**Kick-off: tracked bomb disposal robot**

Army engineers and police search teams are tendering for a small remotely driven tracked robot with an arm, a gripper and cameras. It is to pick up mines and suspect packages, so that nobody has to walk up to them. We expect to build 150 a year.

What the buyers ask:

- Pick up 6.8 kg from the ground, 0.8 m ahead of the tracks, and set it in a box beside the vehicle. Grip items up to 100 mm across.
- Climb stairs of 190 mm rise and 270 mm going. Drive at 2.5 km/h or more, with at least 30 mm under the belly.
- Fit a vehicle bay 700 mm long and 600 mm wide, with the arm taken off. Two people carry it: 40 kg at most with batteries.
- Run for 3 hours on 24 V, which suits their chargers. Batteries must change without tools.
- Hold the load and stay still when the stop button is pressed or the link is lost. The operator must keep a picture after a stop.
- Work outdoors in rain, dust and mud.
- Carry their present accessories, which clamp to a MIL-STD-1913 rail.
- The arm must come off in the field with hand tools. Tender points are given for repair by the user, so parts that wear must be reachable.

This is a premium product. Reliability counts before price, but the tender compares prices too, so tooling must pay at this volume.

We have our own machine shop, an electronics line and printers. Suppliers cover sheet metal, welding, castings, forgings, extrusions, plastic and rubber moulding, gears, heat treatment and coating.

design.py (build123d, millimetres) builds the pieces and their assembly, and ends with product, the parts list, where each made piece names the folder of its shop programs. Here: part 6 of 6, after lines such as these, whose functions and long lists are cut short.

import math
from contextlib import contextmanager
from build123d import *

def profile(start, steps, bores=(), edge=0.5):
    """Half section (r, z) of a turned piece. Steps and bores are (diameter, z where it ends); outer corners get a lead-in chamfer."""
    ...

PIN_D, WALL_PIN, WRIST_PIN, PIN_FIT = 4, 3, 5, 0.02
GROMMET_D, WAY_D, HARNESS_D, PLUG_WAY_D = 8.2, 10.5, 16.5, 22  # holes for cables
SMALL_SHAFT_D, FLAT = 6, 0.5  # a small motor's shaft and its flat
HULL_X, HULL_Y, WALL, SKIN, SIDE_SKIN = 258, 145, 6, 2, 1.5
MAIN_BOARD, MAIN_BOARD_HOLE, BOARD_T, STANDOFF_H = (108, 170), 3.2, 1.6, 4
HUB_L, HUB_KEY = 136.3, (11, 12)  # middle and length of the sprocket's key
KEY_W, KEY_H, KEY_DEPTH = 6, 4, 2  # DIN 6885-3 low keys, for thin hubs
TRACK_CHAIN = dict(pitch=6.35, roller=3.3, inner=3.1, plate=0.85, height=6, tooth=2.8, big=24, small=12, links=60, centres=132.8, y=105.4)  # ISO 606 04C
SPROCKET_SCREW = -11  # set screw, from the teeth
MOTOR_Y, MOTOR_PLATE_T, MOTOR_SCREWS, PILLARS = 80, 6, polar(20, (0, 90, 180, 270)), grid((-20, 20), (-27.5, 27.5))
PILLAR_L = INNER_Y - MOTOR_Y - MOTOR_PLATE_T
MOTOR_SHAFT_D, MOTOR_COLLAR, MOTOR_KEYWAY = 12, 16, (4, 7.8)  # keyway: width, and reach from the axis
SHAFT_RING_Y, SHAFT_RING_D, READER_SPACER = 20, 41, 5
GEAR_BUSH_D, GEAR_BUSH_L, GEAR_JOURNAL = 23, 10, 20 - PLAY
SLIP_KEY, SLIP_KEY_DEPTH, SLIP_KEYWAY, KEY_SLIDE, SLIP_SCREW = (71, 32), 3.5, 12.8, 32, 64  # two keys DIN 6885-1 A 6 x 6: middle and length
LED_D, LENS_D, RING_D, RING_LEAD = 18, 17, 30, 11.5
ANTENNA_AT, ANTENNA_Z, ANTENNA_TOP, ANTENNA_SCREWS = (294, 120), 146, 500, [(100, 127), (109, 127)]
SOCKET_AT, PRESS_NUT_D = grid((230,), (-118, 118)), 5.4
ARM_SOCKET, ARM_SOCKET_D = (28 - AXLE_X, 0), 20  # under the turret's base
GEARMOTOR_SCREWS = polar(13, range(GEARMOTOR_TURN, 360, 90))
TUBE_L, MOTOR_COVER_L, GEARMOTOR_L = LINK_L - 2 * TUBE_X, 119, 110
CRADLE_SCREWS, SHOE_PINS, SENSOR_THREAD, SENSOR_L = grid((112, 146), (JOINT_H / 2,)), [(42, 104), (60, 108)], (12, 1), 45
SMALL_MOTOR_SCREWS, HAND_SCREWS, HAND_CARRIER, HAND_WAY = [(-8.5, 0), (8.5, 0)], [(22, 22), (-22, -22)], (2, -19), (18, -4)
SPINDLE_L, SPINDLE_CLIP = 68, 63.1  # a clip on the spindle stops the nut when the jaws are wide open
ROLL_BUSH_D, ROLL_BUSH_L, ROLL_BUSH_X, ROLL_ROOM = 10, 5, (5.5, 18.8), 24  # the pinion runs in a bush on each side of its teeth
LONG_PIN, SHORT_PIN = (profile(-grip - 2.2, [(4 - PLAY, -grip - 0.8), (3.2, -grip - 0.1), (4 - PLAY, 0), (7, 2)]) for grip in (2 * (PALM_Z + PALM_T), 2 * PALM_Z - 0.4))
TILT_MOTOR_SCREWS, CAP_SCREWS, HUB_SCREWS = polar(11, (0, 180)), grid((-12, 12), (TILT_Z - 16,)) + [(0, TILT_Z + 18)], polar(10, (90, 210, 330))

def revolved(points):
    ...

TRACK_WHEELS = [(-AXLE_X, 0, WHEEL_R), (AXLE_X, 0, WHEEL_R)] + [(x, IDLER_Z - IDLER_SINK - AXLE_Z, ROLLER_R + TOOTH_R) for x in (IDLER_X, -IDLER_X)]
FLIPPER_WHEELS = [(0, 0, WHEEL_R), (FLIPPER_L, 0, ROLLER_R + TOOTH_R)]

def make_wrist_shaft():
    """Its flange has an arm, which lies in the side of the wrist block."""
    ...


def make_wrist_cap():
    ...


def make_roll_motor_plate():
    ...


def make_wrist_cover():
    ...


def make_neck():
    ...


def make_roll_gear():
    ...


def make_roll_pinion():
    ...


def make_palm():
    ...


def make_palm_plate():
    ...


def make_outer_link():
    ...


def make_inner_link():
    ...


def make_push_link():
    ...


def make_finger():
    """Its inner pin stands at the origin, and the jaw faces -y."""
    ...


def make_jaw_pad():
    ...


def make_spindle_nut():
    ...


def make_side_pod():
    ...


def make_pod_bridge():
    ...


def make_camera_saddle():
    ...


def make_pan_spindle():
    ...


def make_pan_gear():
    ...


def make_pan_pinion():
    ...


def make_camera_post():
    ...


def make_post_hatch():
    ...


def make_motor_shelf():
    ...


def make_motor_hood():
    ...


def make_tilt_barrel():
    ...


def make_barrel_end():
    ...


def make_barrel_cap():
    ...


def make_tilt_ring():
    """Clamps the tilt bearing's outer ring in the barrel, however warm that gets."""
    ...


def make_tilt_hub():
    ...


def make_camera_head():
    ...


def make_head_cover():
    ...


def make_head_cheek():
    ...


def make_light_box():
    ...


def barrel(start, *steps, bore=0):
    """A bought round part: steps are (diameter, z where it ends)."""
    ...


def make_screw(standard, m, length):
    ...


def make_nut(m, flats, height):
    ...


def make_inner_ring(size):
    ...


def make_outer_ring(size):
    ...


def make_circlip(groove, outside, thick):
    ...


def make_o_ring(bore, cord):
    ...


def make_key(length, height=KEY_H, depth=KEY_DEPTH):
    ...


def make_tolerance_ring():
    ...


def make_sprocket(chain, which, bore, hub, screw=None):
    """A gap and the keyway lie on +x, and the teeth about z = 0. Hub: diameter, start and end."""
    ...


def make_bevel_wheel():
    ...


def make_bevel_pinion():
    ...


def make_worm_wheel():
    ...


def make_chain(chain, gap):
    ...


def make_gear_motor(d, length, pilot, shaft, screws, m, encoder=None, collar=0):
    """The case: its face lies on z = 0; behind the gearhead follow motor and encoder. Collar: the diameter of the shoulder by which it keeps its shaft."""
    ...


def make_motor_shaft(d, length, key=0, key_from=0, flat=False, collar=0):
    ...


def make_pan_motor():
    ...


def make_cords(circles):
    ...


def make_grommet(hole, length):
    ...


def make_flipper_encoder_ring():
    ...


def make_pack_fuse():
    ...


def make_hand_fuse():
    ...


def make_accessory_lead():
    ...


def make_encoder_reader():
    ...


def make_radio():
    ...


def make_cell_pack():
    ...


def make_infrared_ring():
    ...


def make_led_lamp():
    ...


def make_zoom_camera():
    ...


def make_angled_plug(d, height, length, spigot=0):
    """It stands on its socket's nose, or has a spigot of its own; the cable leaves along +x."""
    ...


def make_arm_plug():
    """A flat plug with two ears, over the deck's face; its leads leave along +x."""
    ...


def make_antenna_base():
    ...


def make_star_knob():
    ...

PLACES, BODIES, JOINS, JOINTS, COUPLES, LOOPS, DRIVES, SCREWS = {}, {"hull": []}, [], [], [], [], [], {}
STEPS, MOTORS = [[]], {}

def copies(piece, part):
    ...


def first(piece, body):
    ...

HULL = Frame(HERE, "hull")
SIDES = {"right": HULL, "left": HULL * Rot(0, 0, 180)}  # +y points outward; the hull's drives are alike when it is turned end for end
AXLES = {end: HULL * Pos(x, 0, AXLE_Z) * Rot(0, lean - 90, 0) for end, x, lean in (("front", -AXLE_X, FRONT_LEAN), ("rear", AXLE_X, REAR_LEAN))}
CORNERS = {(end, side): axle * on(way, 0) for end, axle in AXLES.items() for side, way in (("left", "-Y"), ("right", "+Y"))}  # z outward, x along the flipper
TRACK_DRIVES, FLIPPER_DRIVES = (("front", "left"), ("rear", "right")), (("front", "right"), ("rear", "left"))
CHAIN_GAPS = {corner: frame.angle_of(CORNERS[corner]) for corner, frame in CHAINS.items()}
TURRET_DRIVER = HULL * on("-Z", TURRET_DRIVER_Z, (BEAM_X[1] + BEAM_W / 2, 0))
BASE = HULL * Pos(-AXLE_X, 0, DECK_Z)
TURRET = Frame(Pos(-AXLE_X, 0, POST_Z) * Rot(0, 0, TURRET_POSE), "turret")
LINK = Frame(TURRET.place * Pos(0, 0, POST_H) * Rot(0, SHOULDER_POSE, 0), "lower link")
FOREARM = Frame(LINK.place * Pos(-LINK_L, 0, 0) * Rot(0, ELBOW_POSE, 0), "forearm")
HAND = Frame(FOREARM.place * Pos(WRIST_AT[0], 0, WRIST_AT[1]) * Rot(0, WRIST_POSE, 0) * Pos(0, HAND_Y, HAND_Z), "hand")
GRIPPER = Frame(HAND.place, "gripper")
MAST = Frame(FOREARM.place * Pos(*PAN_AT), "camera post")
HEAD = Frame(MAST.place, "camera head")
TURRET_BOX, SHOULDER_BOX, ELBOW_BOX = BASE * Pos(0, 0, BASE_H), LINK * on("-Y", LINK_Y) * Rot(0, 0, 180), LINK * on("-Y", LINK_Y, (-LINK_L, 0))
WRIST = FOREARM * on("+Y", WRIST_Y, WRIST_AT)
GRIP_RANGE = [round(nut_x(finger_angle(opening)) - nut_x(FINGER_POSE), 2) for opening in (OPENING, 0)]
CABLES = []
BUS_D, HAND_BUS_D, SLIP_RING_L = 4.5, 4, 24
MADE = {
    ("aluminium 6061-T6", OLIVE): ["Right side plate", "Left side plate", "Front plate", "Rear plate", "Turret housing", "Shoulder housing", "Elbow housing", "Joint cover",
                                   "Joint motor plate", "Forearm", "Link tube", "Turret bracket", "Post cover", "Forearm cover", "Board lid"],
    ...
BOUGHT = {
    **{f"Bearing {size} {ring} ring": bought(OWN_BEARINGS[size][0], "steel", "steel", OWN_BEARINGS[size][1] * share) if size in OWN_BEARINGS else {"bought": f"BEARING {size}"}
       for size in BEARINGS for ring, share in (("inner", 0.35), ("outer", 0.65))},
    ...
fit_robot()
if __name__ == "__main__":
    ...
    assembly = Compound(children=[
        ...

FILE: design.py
        *copies("Pod bridge", make_pod_bridge()),  # Pod bridge
        *copies("Side pod", make_side_pod()),  # Side pod
        *copies("Palm", make_palm()),  # Palm
        *copies("Neck", make_neck()),  # Neck
        *copies("Spindle nut", make_spindle_nut()),  # Spindle nut
        *copies("Push link", make_push_link()),  # Push link
        *copies("Finger", make_finger()),  # Finger
        *copies("Jaw pad", make_jaw_pad()),  # Jaw pad
        *copies("Inner link", make_inner_link()),  # Inner link
        *copies("Outer link", make_outer_link()),  # Outer link
        *copies("Palm plate", make_palm_plate()),  # Palm plate
        *copies("Roll gear", make_roll_gear()),  # Roll gear
        *copies("Roll motor plate", make_roll_motor_plate()),  # Roll motor plate
        *copies("Roll pinion", make_roll_pinion()),  # Roll pinion
        *copies("Wrist cover", make_wrist_cover()),  # Wrist cover
        *copies("Wrist shaft", make_wrist_shaft()),  # Wrist shaft
        *copies("Wrist cap", make_wrist_cap()),  # Wrist cap
        *copies("Camera saddle", make_camera_saddle()),  # Camera saddle
        *copies("Pan spindle", make_pan_spindle()),  # Pan spindle
        *copies("Camera post", make_camera_post()),  # Camera post
        *copies("Pan gear", make_pan_gear()),  # Pan gear
        *copies("Motor shelf", make_motor_shelf()),  # Motor shelf
        *copies("Pan pinion", make_pan_pinion()),  # Pan pinion
        *copies("Motor hood", make_motor_hood()),  # Motor hood
        *copies("Post hatch", make_post_hatch()),  # Post hatch
        *copies("Tilt barrel", make_tilt_barrel()),  # Tilt barrel
        *copies("Barrel end", make_barrel_end()),  # Barrel end
        *copies("Tilt hub", make_tilt_hub()),  # Tilt hub
        *copies("Tilt ring", make_tilt_ring()),  # Tilt ring
        *copies("Barrel cap", make_barrel_cap()),  # Barrel cap
        *copies("Camera head", make_camera_head()),  # Camera head
        *copies("Head cover", make_head_cover()),  # Head cover
        *copies("Head cheek", make_head_cheek()),  # Head cheek
        *copies("Light box", make_light_box()),  # Light box
        *copies("Grommet 8.2x6", make_grommet(GROMMET_D, 6)),  # Grommet 8.2x6
        *copies("Bearing 6806 outer ring", make_outer_ring("6806")),  # Bearing 6806 outer ring
        *copies("Bearing 6806 inner ring", make_inner_ring("6806")),  # Bearing 6806 inner ring
        *copies("Hub seal", barrel(0, (42, 7), bore=32.56)),  # Hub seal
        *copies("Wear sleeve", barrel(0, (32.56, 8), bore=31.92)),  # Wear sleeve
        *copies("Seal bush", barrel(-10, (23, 0), bore=20.04)),  # Seal bush
        *copies("Shaft O-ring", make_o_ring(20, 1.8)),  # Shaft O-ring
        *copies("Flipper bush", barrel(-15, (23, 0), (29, 1.5), bore=20.04)),  # Flipper bush
        *copies("Circlip 30", make_circlip(28.6, 36, 1.5)),  # Circlip 30
        *copies("Sprocket key", make_key(HUB_KEY[1])),  # Sprocket key
        *copies("Hub sprocket", make_sprocket(TRACK_CHAIN, "big", 30, (37, 0, 12.6))),  # Hub sprocket
        *copies("Bearing 688 outer ring", make_outer_ring("688")),  # Bearing 688 outer ring
        *copies("Bearing 688 inner ring", make_inner_ring("688")),  # Bearing 688 inner ring
        *copies("Speaker", barrel(0, (18, 3), (28, 5))),  # Speaker
        *copies("Microphone", barrel(0, (4, 1.5))),  # Microphone
        *copies("Flipper motor", make_gear_motor(52, 160, 32, MOTOR_SHAFT_D, MOTOR_SCREWS, 4, 40, MOTOR_COLLAR)),  # Flipper motor
        *copies("Flipper motor shaft", make_motor_shaft(MOTOR_SHAFT_D, 30, 4, 10, collar=MOTOR_COLLAR)),  # Flipper motor shaft
        *copies("Washer", barrel(0, (10, 1), bore=5.3)),  # Washer
        *copies("Motor pillar", barrel(0, (10, PILLAR_L), bore=5.3)),  # Motor pillar
        *copies("Gear bush", barrel(0, (GEAR_BUSH_D, GEAR_BUSH_L), bore=20.02)),  # Gear bush
        *copies("Large washer", barrel(0, (15, 1.2), bore=5.3)),  # Large washer
        *copies("Track motor", make_gear_motor(52, 150, 32, MOTOR_SHAFT_D, MOTOR_SCREWS, 4)),  # Track motor
        *copies("Track motor shaft", make_motor_shaft(MOTOR_SHAFT_D, 30, 4, 10)),  # Track motor shaft
        *copies("Track motor sprocket", make_sprocket(TRACK_CHAIN, "small", MOTOR_SHAFT_D, (17, 0, -16), SPROCKET_SCREW)),  # Track motor sprocket
        *copies("Grommet 8.2x2", make_grommet(GROMMET_D, 2)),  # Grommet 8.2x2
        *copies("Camera module", barrel(-18, (LENS_D, 1.5))),  # Camera module
        *copies("Infrared ring", make_infrared_ring()),  # Infrared ring
        *copies("LED lamp", make_led_lamp()),  # LED lamp
        *copies("Main switch", barrel(-12, (16, 0), (22, 4), (14, 14))),  # Main switch
        *copies("Panel nut M16", make_nut(16, 19, 3)),  # Panel nut M16
        *copies("Panel socket", barrel(-12, (16, 0), (24, 3), (17, 11))),  # Panel socket
        *copies("Tether socket", barrel(-12, (16, 0), (24, 3), (17, 11))),  # Tether socket
        *copies("Arm socket", barrel(-12, (ARM_SOCKET_D, 0), (26, 2), (ARM_SOCKET_D, 7))),  # Arm socket
        *copies("Arm plug", make_arm_plug()),  # Arm plug
        *copies("Panel nut M20", make_nut(20, 24, 3)),  # Panel nut M20
        *copies("Socket cap", revolved(profile(0, [(21, 10)], [(17, 8.5), (0, 10)]))),  # Socket cap
        *copies("Dust cap", revolved(profile(0, [(5, 3), (14, 12)], [(0, 5), (12, 12)]))),  # Dust cap
        *copies("Grommet 22x2", make_grommet(PLUG_WAY_D, 2)),  # Grommet 22x2
        *copies("Encoder reader", make_encoder_reader()),  # Encoder reader
        *copies("Flipper encoder ring", make_flipper_encoder_ring()),  # Flipper encoder ring
        *copies("Tolerance ring", make_tolerance_ring()),  # Tolerance ring
        *copies("Slip hub key", make_key(SLIP_KEY[1], KEY_W, SLIP_KEY_DEPTH)),  # Slip hub key
        *copies("Reader spacer", barrel(0, (5, READER_SPACER), bore=2.2)),  # Reader spacer
        *copies("Wall dowel", barrel(0, (WALL_PIN, 2 * WALL))),  # Wall dowel
        *copies("Front track chain", make_chain(TRACK_CHAIN, CHAIN_GAPS[TRACK_DRIVES[0]])),  # Front track chain
        *copies("Rear track chain", make_chain(TRACK_CHAIN, CHAIN_GAPS[TRACK_DRIVES[1]])),  # Rear track chain
        *copies("Standoff", barrel(0, (6, STANDOFF_H), bore=3.2)),  # Standoff
        *copies("Press nut", revolved(profile(-0.9, [(PRESS_NUT_D, 0), (7.9, 8.5)], [(4, 7), (0, 8.5)], 0.3))),  # Press nut
        *copies("Radio", make_radio()),  # Radio
        *copies("Grommet 16.5x3.5", make_grommet(HARNESS_D, 3.5)),  # Grommet 16.5x3.5
        *copies("Lid insert", barrel(-5, (4, 0), bore=3)),  # Lid insert
        *copies("Cable gland", barrel(-8, (12, 0), (17, 5), (15, 16), bore=8)),  # Cable gland
        *copies("Panel nut M12", make_nut(12, 15, 3)),  # Panel nut M12
        *copies("Charge socket", barrel(-6, (16.2, 0), (22, 3), (16, 12))),  # Charge socket
        *copies("Vent membrane", barrel(0, (12.7, 0.3))),  # Vent membrane
        *copies("Pack fuse", make_pack_fuse()),  # Pack fuse
        *copies("Battery cells", make_cell_pack()),  # Battery cells
        *copies("Thumb screw", barrel(-12, (4, 0), (8, 6), (16, 9.5))),  # Thumb screw
        *copies("Battery plug", make_angled_plug(22, 62, 52)),  # Battery plug
        *copies("Antenna base", make_antenna_base()),  # Antenna base
        *copies("Antenna rod", barrel(84, (18, ANTENNA_TOP - ANTENNA_Z - 16), (19.5, ANTENNA_TOP - ANTENNA_Z))),  # Antenna rod
        *copies("Bearing 6905 outer ring", make_outer_ring("6905")),  # Bearing 6905 outer ring
        *copies("Bearing 6905 inner ring", make_inner_ring("6905")),  # Bearing 6905 inner ring
        *copies("Bearing 6808 outer ring", make_outer_ring("6808")),  # Bearing 6808 outer ring
        *copies("Bearing 6808 inner ring", make_inner_ring("6808")),  # Bearing 6808 inner ring
        *copies("Bearing 3902 outer ring", make_outer_ring("3902")),  # Bearing 3902 outer ring
        *copies("Bearing 3902 inner ring", make_inner_ring("3902")),  # Bearing 3902 inner ring
        *copies("Pinion bush", barrel(-6, (14, 0), (20, 1), bore=12.02)),  # Pinion bush
        *copies("Lay bush", barrel(-6, (12, 0), (18, 1), bore=10.02)),  # Lay bush
        *copies("Joint encoder ring", barrel(0, (42, 3), bore=25.08)),  # Joint encoder ring
        *copies("Dowel", barrel(0, (PIN_D, 8))),  # Dowel
        *copies("Joint O-ring", make_o_ring(40, 2)),  # Joint O-ring
        *copies("Bearing 7902 outer ring", make_outer_ring("7902")),  # Bearing 7902 outer ring
        *copies("Bearing 7902 inner ring", make_inner_ring("7902")),  # Bearing 7902 inner ring
        *copies("Circlip 15", make_circlip(14.3, 19.5, 1)),  # Circlip 15
        *copies("Arm motor", make_gear_motor(32, GEARMOTOR_L, 19, 8, GEARMOTOR_SCREWS, 3)),  # Arm motor
        *copies("Arm motor shaft", make_motor_shaft(8, 20, 2, 6)),  # Arm motor shaft
        *copies("Wrist motor", make_gear_motor(32, GEARMOTOR_L, 19, 8, GEARMOTOR_SCREWS, 3)),  # Wrist motor
        *copies("Wrist motor shaft", make_motor_shaft(8, 20, 2, 6)),  # Wrist motor shaft
        *copies("Bevel wheel", make_bevel_wheel()),  # Bevel wheel
        *copies("Bevel pinion", make_bevel_pinion()),  # Bevel pinion
        *copies("Worm wheel", make_worm_wheel()),  # Worm wheel
        *copies("Main track cords", make_cords(TRACK_WHEELS)),  # Main track cords
        *copies("Bearing 6001 outer ring", make_outer_ring("6001")),  # Bearing 6001 outer ring
        *copies("Bearing 6001 inner ring", make_inner_ring("6001")),  # Bearing 6001 inner ring
        *copies("Toothed retaining ring", barrel(0, (28, 0.4), bore=23.5)),  # Toothed retaining ring
        *copies("Axle nut with thread lock", make_nut(10, 16, 8.4)),  # Axle nut with thread lock
        *copies("Flipper belt cords", make_cords(FLIPPER_WHEELS)),  # Flipper belt cords
        *copies("Clinch nut", barrel(-0.9, (4.2, 0), (6.3, 1.5), bore=3)),  # Clinch nut
        *copies("Accessory lead", make_accessory_lead()),  # Accessory lead
        *copies("Accessory plug", make_angled_plug(17, 24, 30)),  # Accessory plug
        *copies("Thumb nut", barrel(0, (8, 6), (16, 9.5), bore=4)),  # Thumb nut
        *copies("Cradle switch", barrel(-SENSOR_L, (10.6, -16), (12, 0), (16, 1), (12, 9))),  # Cradle switch
        *copies("Hole plug", barrel(-3, (9, 0), (10.5, 0.6))),  # Hole plug
        *copies("Grommet 10.5x3.5", make_grommet(WAY_D, 3.5)),  # Grommet 10.5x3.5
        *copies("Bearing 6804 outer ring", make_outer_ring("6804")),  # Bearing 6804 outer ring
        *copies("Bearing 6804 inner ring", make_inner_ring("6804")),  # Bearing 6804 inner ring
        *copies("Bearing 6801 outer ring", make_outer_ring("6801")),  # Bearing 6801 outer ring
        *copies("Bearing 6801 inner ring", make_inner_ring("6801")),  # Bearing 6801 inner ring
        *copies("Camera socket", barrel(-8, (12, 0), (17, 3), (12, 11))),  # Camera socket
        *copies("Bearing 6903 outer ring", make_outer_ring("6903")),  # Bearing 6903 outer ring
        *copies("Bearing 6903 inner ring", make_inner_ring("6903")),  # Bearing 6903 inner ring
        *copies("Bearing 6904 outer ring", make_outer_ring("6904")),  # Bearing 6904 outer ring
        *copies("Bearing 6904 inner ring", make_inner_ring("6904")),  # Bearing 6904 inner ring
        *copies("Pod plug", make_angled_plug(12, 16, 22, 8)),  # Pod plug
        *copies("Threaded bush", barrel(-6, (10, 0), bore=6)),  # Threaded bush
        *copies("Clamp knob", make_star_knob()),  # Clamp knob
        *copies("Pod button", barrel(-7, (8, 0), (12, 5), (7, 11))),  # Pod button
        *copies("Capped socket", barrel(-6, (8, 0), (12, 18))),  # Capped socket
        *copies("Grip motor", make_gear_motor(22, 58, 10, 6, SMALL_MOTOR_SCREWS, 2)),  # Grip motor
        *copies("Grip spindle", barrel(-8, (6, SPINDLE_CLIP), (4, SPINDLE_CLIP + 0.75), (6, SPINDLE_L))),  # Grip spindle
        *copies("Spindle clip", make_circlip(4, 9, 0.7)),  # Spindle clip
        *copies("Nut pin", barrel(0, (4, 20))),  # Nut pin
        *copies("Link pin", revolved(SHORT_PIN)),  # Link pin
        *copies("E-clip", make_circlip(3.2, 7, 0.6)),  # E-clip
        *copies("Palm pin", revolved(LONG_PIN)),  # Palm pin
        *copies("Circlip 10", make_circlip(9.6, 14, 1)),  # Circlip 10
        *copies("Grommet 8.2x4", make_grommet(GROMMET_D, 4)),  # Grommet 8.2x4
        *copies("Roll motor", make_gear_motor(22, 67, 10, SMALL_SHAFT_D, SMALL_MOTOR_SCREWS, 2)),  # Roll motor
        *copies("Roll motor shaft", make_motor_shaft(SMALL_SHAFT_D, 15, flat=True)),  # Roll motor shaft
        *copies("Slip ring", revolved(profile(0, [(12.4, SLIP_RING_L)], [(5.2, 10), (0, SLIP_RING_L)]))),  # Slip ring
        *copies("Slip ring rotor", barrel(-6, (5.1, 10))),  # Slip ring rotor
        *copies("Hand fuse", make_hand_fuse()),  # Hand fuse
        *copies("Roll bush", barrel(0, (ROLL_BUSH_D, ROLL_BUSH_L), bore=8.02)),  # Roll bush
        *copies("Wrist dowel", barrel(0, (WRIST_PIN, 10))),  # Wrist dowel
        *copies("Circlip 17", make_circlip(16.2, 21, 1)),  # Circlip 17
        *copies("Circlip 20", make_circlip(19, 24, 1.2)),  # Circlip 20
        *copies("Pan motor", make_pan_motor()),  # Pan motor
        *copies("Pan motor shaft", make_motor_shaft(SMALL_SHAFT_D, 14, flat=True)),  # Pan motor shaft
        *copies("Tilt motor", make_gear_motor(28, 70, 12, 6, TILT_MOTOR_SCREWS, 3)),  # Tilt motor
        *copies("Tilt motor shaft", make_motor_shaft(SMALL_SHAFT_D, 23.5, flat=True)),  # Tilt motor shaft
        *copies("Zoom camera", make_zoom_camera()),  # Zoom camera
        *copies("Camera plug", make_angled_plug(17, 46, 44)),  # Camera plug
        *copies("Button screw M2.5x10", make_screw("ISO7380", 2.5, 10)),  # Button screw M2.5x10
        *copies("Button screw M2.5x4 with thread lock", make_screw("ISO7380", 2.5, 4)),  # Button screw M2.5x4 with thread lock
        *copies("Button screw M2.5x8", make_screw("ISO7380", 2.5, 8)),  # Button screw M2.5x8
        *copies("Button screw M3x10", make_screw("ISO7380", 3, 10)),  # Button screw M3x10
        *copies("Button screw M3x10 with thread lock", make_screw("ISO7380", 3, 10)),  # Button screw M3x10 with thread lock
        *copies("Button screw M3x12 with thread lock", make_screw("ISO7380", 3, 12)),  # Button screw M3x12 with thread lock
        *copies("Button screw M3x20", make_screw("ISO7380", 3, 20)),  # Button screw M3x20
        *copies("Button screw M3x25", make_screw("ISO7380", 3, 25)),  # Button screw M3x25
        *copies("Button screw M3x25 with thread lock", make_screw("ISO7380", 3, 25)),  # Button screw M3x25 with thread lock
        *copies("Button screw M3x30 with thread lock", make_screw("ISO7380", 3, 30)),  # Button screw M3x30 with thread lock
        *copies("Button screw M3x6", make_screw("ISO7380", 3, 6)),  # Button screw M3x6
        *copies("Button screw M3x6 with thread lock", make_screw("ISO7380", 3, 6)),  # Button screw M3x6 with thread lock
        *copies("Button screw M3x8", make_screw("ISO7380", 3, 8)),  # Button screw M3x8
        *copies("Button screw M3x8 with thread lock", make_screw("ISO7380", 3, 8)),  # Button screw M3x8 with thread lock
        *copies("Button screw M4x10 with thread lock", make_screw("ISO7380", 4, 10)),  # Button screw M4x10 with thread lock
        *copies("Button screw M4x12", make_screw("ISO7380", 4, 12)),  # Button screw M4x12
        *copies("Button screw M4x12 with thread lock", make_screw("ISO7380", 4, 12)),  # Button screw M4x12 with thread lock
        *copies("Button screw M4x16 with thread lock", make_screw("ISO7380", 4, 16)),  # Button screw M4x16 with thread lock
        *copies("Button screw M4x35", make_screw("ISO7380", 4, 35)),  # Button screw M4x35
        *copies("Button screw M4x8 with thread lock", make_screw("ISO7380", 4, 8)),  # Button screw M4x8 with thread lock
        *copies("Button screw M5x10 with thread lock", make_screw("ISO7380", 5, 10)),  # Button screw M5x10 with thread lock
        *copies("Button screw M5x14 with thread lock", make_screw("ISO7380", 5, 14)),  # Button screw M5x14 with thread lock
        *copies("Button screw M5x16 with thread lock", make_screw("ISO7380", 5, 16)),  # Button screw M5x16 with thread lock
        *copies("Cap screw M2.5x16 with thread lock", make_screw("ISO4762", 2.5, 16)),  # Cap screw M2.5x16 with thread lock
        *copies("Cap screw M2.5x30", make_screw("ISO4762", 2.5, 30)),  # Cap screw M2.5x30
        *copies("Cap screw M2x10 with thread lock", make_screw("ISO4762", 2, 10)),  # Cap screw M2x10 with thread lock
        *copies("Cap screw M2x14 with thread lock", make_screw("ISO4762", 2, 14)),  # Cap screw M2x14 with thread lock
        *copies("Cap screw M2x5 with thread lock", make_screw("ISO4762", 2, 5)),  # Cap screw M2x5 with thread lock
        *copies("Cap screw M2x6", make_screw("ISO4762", 2, 6)),  # Cap screw M2x6
        *copies("Cap screw M2x6 with thread lock", make_screw("ISO4762", 2, 6)),  # Cap screw M2x6 with thread lock
        *copies("Cap screw M2x8 with thread lock", make_screw("ISO4762", 2, 8)),  # Cap screw M2x8 with thread lock
        *copies("Cap screw M3x10", make_screw("ISO4762", 3, 10)),  # Cap screw M3x10
        *copies("Cap screw M3x12 with thread lock", make_screw("ISO4762", 3, 12)),  # Cap screw M3x12 with thread lock
        *copies("Cap screw M3x35", make_screw("ISO4762", 3, 35)),  # Cap screw M3x35
        *copies("Cap screw M3x40 with thread lock", make_screw("ISO4762", 3, 40)),  # Cap screw M3x40 with thread lock
        *copies("Cap screw M3x8 with thread lock", make_screw("ISO4762", 3, 8)),  # Cap screw M3x8 with thread lock
        *copies("Cap screw M4x12 with thread lock", make_screw("ISO4762", 4, 12)),  # Cap screw M4x12 with thread lock
        *copies("Cap screw M4x20 class 10.9 with thread lock", make_screw("ISO4762", 4, 20)),  # Cap screw M4x20 class 10.9 with thread lock
        *copies("Cap screw M4x25 with thread lock", make_screw("ISO4762", 4, 25)),  # Cap screw M4x25 with thread lock
        *copies("Cap screw M4x60 with thread lock", make_screw("ISO4762", 4, 60)),  # Cap screw M4x60 with thread lock
        *copies("Cap screw M5x12 class 10.9 with thread lock", make_screw("ISO4762", 5, 12)),  # Cap screw M5x12 class 10.9 with thread lock
        *copies("Cap screw M5x14 with thread lock", make_screw("ISO4762", 5, 14)),  # Cap screw M5x14 with thread lock
        *copies("Cap screw M5x65 with thread lock", make_screw("ISO4762", 5, 65)),  # Cap screw M5x65 with thread lock
        *copies("Cap screw M5x70 with thread lock", make_screw("ISO4762", 5, 70)),  # Cap screw M5x70 with thread lock
        *copies("Countersunk screw M3x10 with thread lock", make_screw("ISO10642", 3, 10)),  # Countersunk screw M3x10 with thread lock
        *copies("Countersunk screw M3x14 with thread lock", make_screw("ISO10642", 3, 14)),  # Countersunk screw M3x14 with thread lock
        *copies("Countersunk screw M3x6 with thread lock", make_screw("ISO10642", 3, 6)),  # Countersunk screw M3x6 with thread lock
        *copies("Countersunk screw M3x8 with thread lock", make_screw("ISO10642", 3, 8)),  # Countersunk screw M3x8 with thread lock
        *copies("Countersunk screw M4x12 with thread lock", make_screw("ISO10642", 4, 12)),  # Countersunk screw M4x12 with thread lock
        *copies("Countersunk screw M4x16 with thread lock", make_screw("ISO10642", 4, 16)),  # Countersunk screw M4x16 with thread lock
        *copies("Jack bolt M5x25 with thread lock", make_screw("ISO4017", 5, 25)),  # Jack bolt M5x25 with thread lock
        *copies("Jack bolt M5x40 with thread lock", make_screw("ISO4017", 5, 40)),  # Jack bolt M5x40 with thread lock
        *copies("Set screw M3x10 with thread lock", make_screw("ISO4026", 3, 10)),  # Set screw M3x10 with thread lock
        *copies("Set screw M4x4 with thread lock", make_screw("ISO4026", 4, 4)),  # Set screw M4x4 with thread lock
        *copies("Set screw M4x5 with thread lock", make_screw("ISO4026", 4, 5)),  # Set screw M4x5 with thread lock
        *copies("Tapping screw 2.2x6.5", make_screw("TAPPING", 2.2, 6.5)),  # Tapping screw 2.2x6.5
        *copies("Tapping screw 4.8x25", make_screw("TAPPING", 4.8, 25)),  # Tapping screw 4.8x25
    ])

    product = {
        "name": "tracked bomb disposal robot",
        "yearly": 150,

        "pieces": {name: {"folder": name.lower().replace(" ", "_"), "material": material, "finish": finish} for (material, finish), names in MADE.items() for name in names} | BOUGHT | SCREWS,
        "bodies": BODIES, "joins": JOINS, "joints": JOINTS, "loops": LOOPS, "couples": COUPLES, "drives": DRIVES,
        "rolls": {"along": [-1, 0, 0], "wheels": [[f"{end} {side} hub", first("Track wheel", f"{end} {side} hub")] for end, side in CORNERS]},
        "tools": [{"on": "Finger-1", "at": HAND.point(-225, 0, 0), "payload_kg": 6.8}],  # at full reach only ahead, with the front flippers laid out
        # Battery rail: two LiFePO4 packs of 12 V in series, so that neither can feed the other, each with a 30 A fuse, a thin-wall lead of 2 x 2.5 mm2 in free air and a deck socket; then the main board's 25 A fuse and the main switch, on leads of 4 mm2.
        # Switched rail, 24 V 3 A: radio, drive cameras, lamps (a low-side switch), the 3.3 V converter for controller, CAN and encoders, and 1.5 A for the arm's logic and cameras.
        # Drive rail, 24 V 25 A, precharged, behind the relay. It has its own suppressor, and a chopper that puts 6.8 ohms (140 W) across it over 31 V.
        # Brake rail, 24 V 3 A, of which 1 A for the arm: from the battery's side of the relay, so that no back-driven motor can feed it.
        #   The run line of radio or tether falls on the stop button and on loss of the link. Without any controller that drops the relay, cuts the brake rail and puts the hull's bridges to sleep.
        # Main board: each track motor (12.5 A peak) has a DRV8245, each flipper motor (3.2 A peak) a DRV8874; their cables also carry brake and encoder.
        #   Two low-side switches lift the four brakes, and the flippers' absolute encoders have a plug each. The controller keeps the sum of all drives under 25 A.
        # Arm bus (the three rails, CAN, one video pair): one cable to the turret's driver board behind a blade fuse of 5 A, and one through the arm socket and the hollow shafts from board to board.
        #   Beside this one the drive rail, behind 15 A, and its return run as single leads of 2.5 mm2 (3 W/m at the peak of 14.7 A), each spliced to two pins at a board.
        #   The hand's 1.9 A go on in the bus cable, behind a resettable fuse of 2.5 A. The arm socket also carries the turret's motor, brake and encoder.
        # Driver boards: turret; shoulder and elbow (3.1 A peak each); camera pan and tilt (0.3 A each); wrist (6 A); gripper roll and grip (0.7 and 1.2 A, the grip through the roll slip ring).
        #   Each has two DRV8874 with a current limit for its motor, two brake switches, two encoder inputs, two camera ports with lamp and zoom lines, and a switch that puts one camera or none on the video pair.
        #   The bridges carry current only during a stroke, as the brakes hold at rest; with the full payload the shoulder draws 2.3 A and the wrist 1.4 A.
        #   The pods hang on the hand's board, the zoom camera on that of pan and tilt (17 ways through the pan slip ring), and the accessory lead and the cradle's switch (read on the zoom line) on that of the lower link.
        # Radio: front and rear camera, the arm's video pair, both speakers and microphones, and the antenna, beside CAN and a run line.
        "cables": CABLES,
        "order": STEPS[0],
        "show": [{"move": {"roll": 300, "front flippers": -105, "camera pan": 180, "grip": GRIP_RANGE[0]}, "seconds": 1.5},
                 {"move": {"turret": -20, "shoulder": -15, "elbow": -28, "wrist": 42, "camera tilt": -15}, "seconds": 1.2},
                 {"move": {"grip": 0.6 * GRIP_RANGE[1]}, "seconds": 0.6},
                 {"move": {"turret": -70, "shoulder": 55, "elbow": -70, "wrist": 15, "rear flippers": 70, "camera tilt": 20}, "seconds": 1.6},
                 {"move": {"roll": 0, "gripper roll": 180}, "seconds": 1.3}],
        "spec": {"grams": 29000, "volts": 24, "watts": 70, "run_hours": 3, "use": "outdoor"},
    }
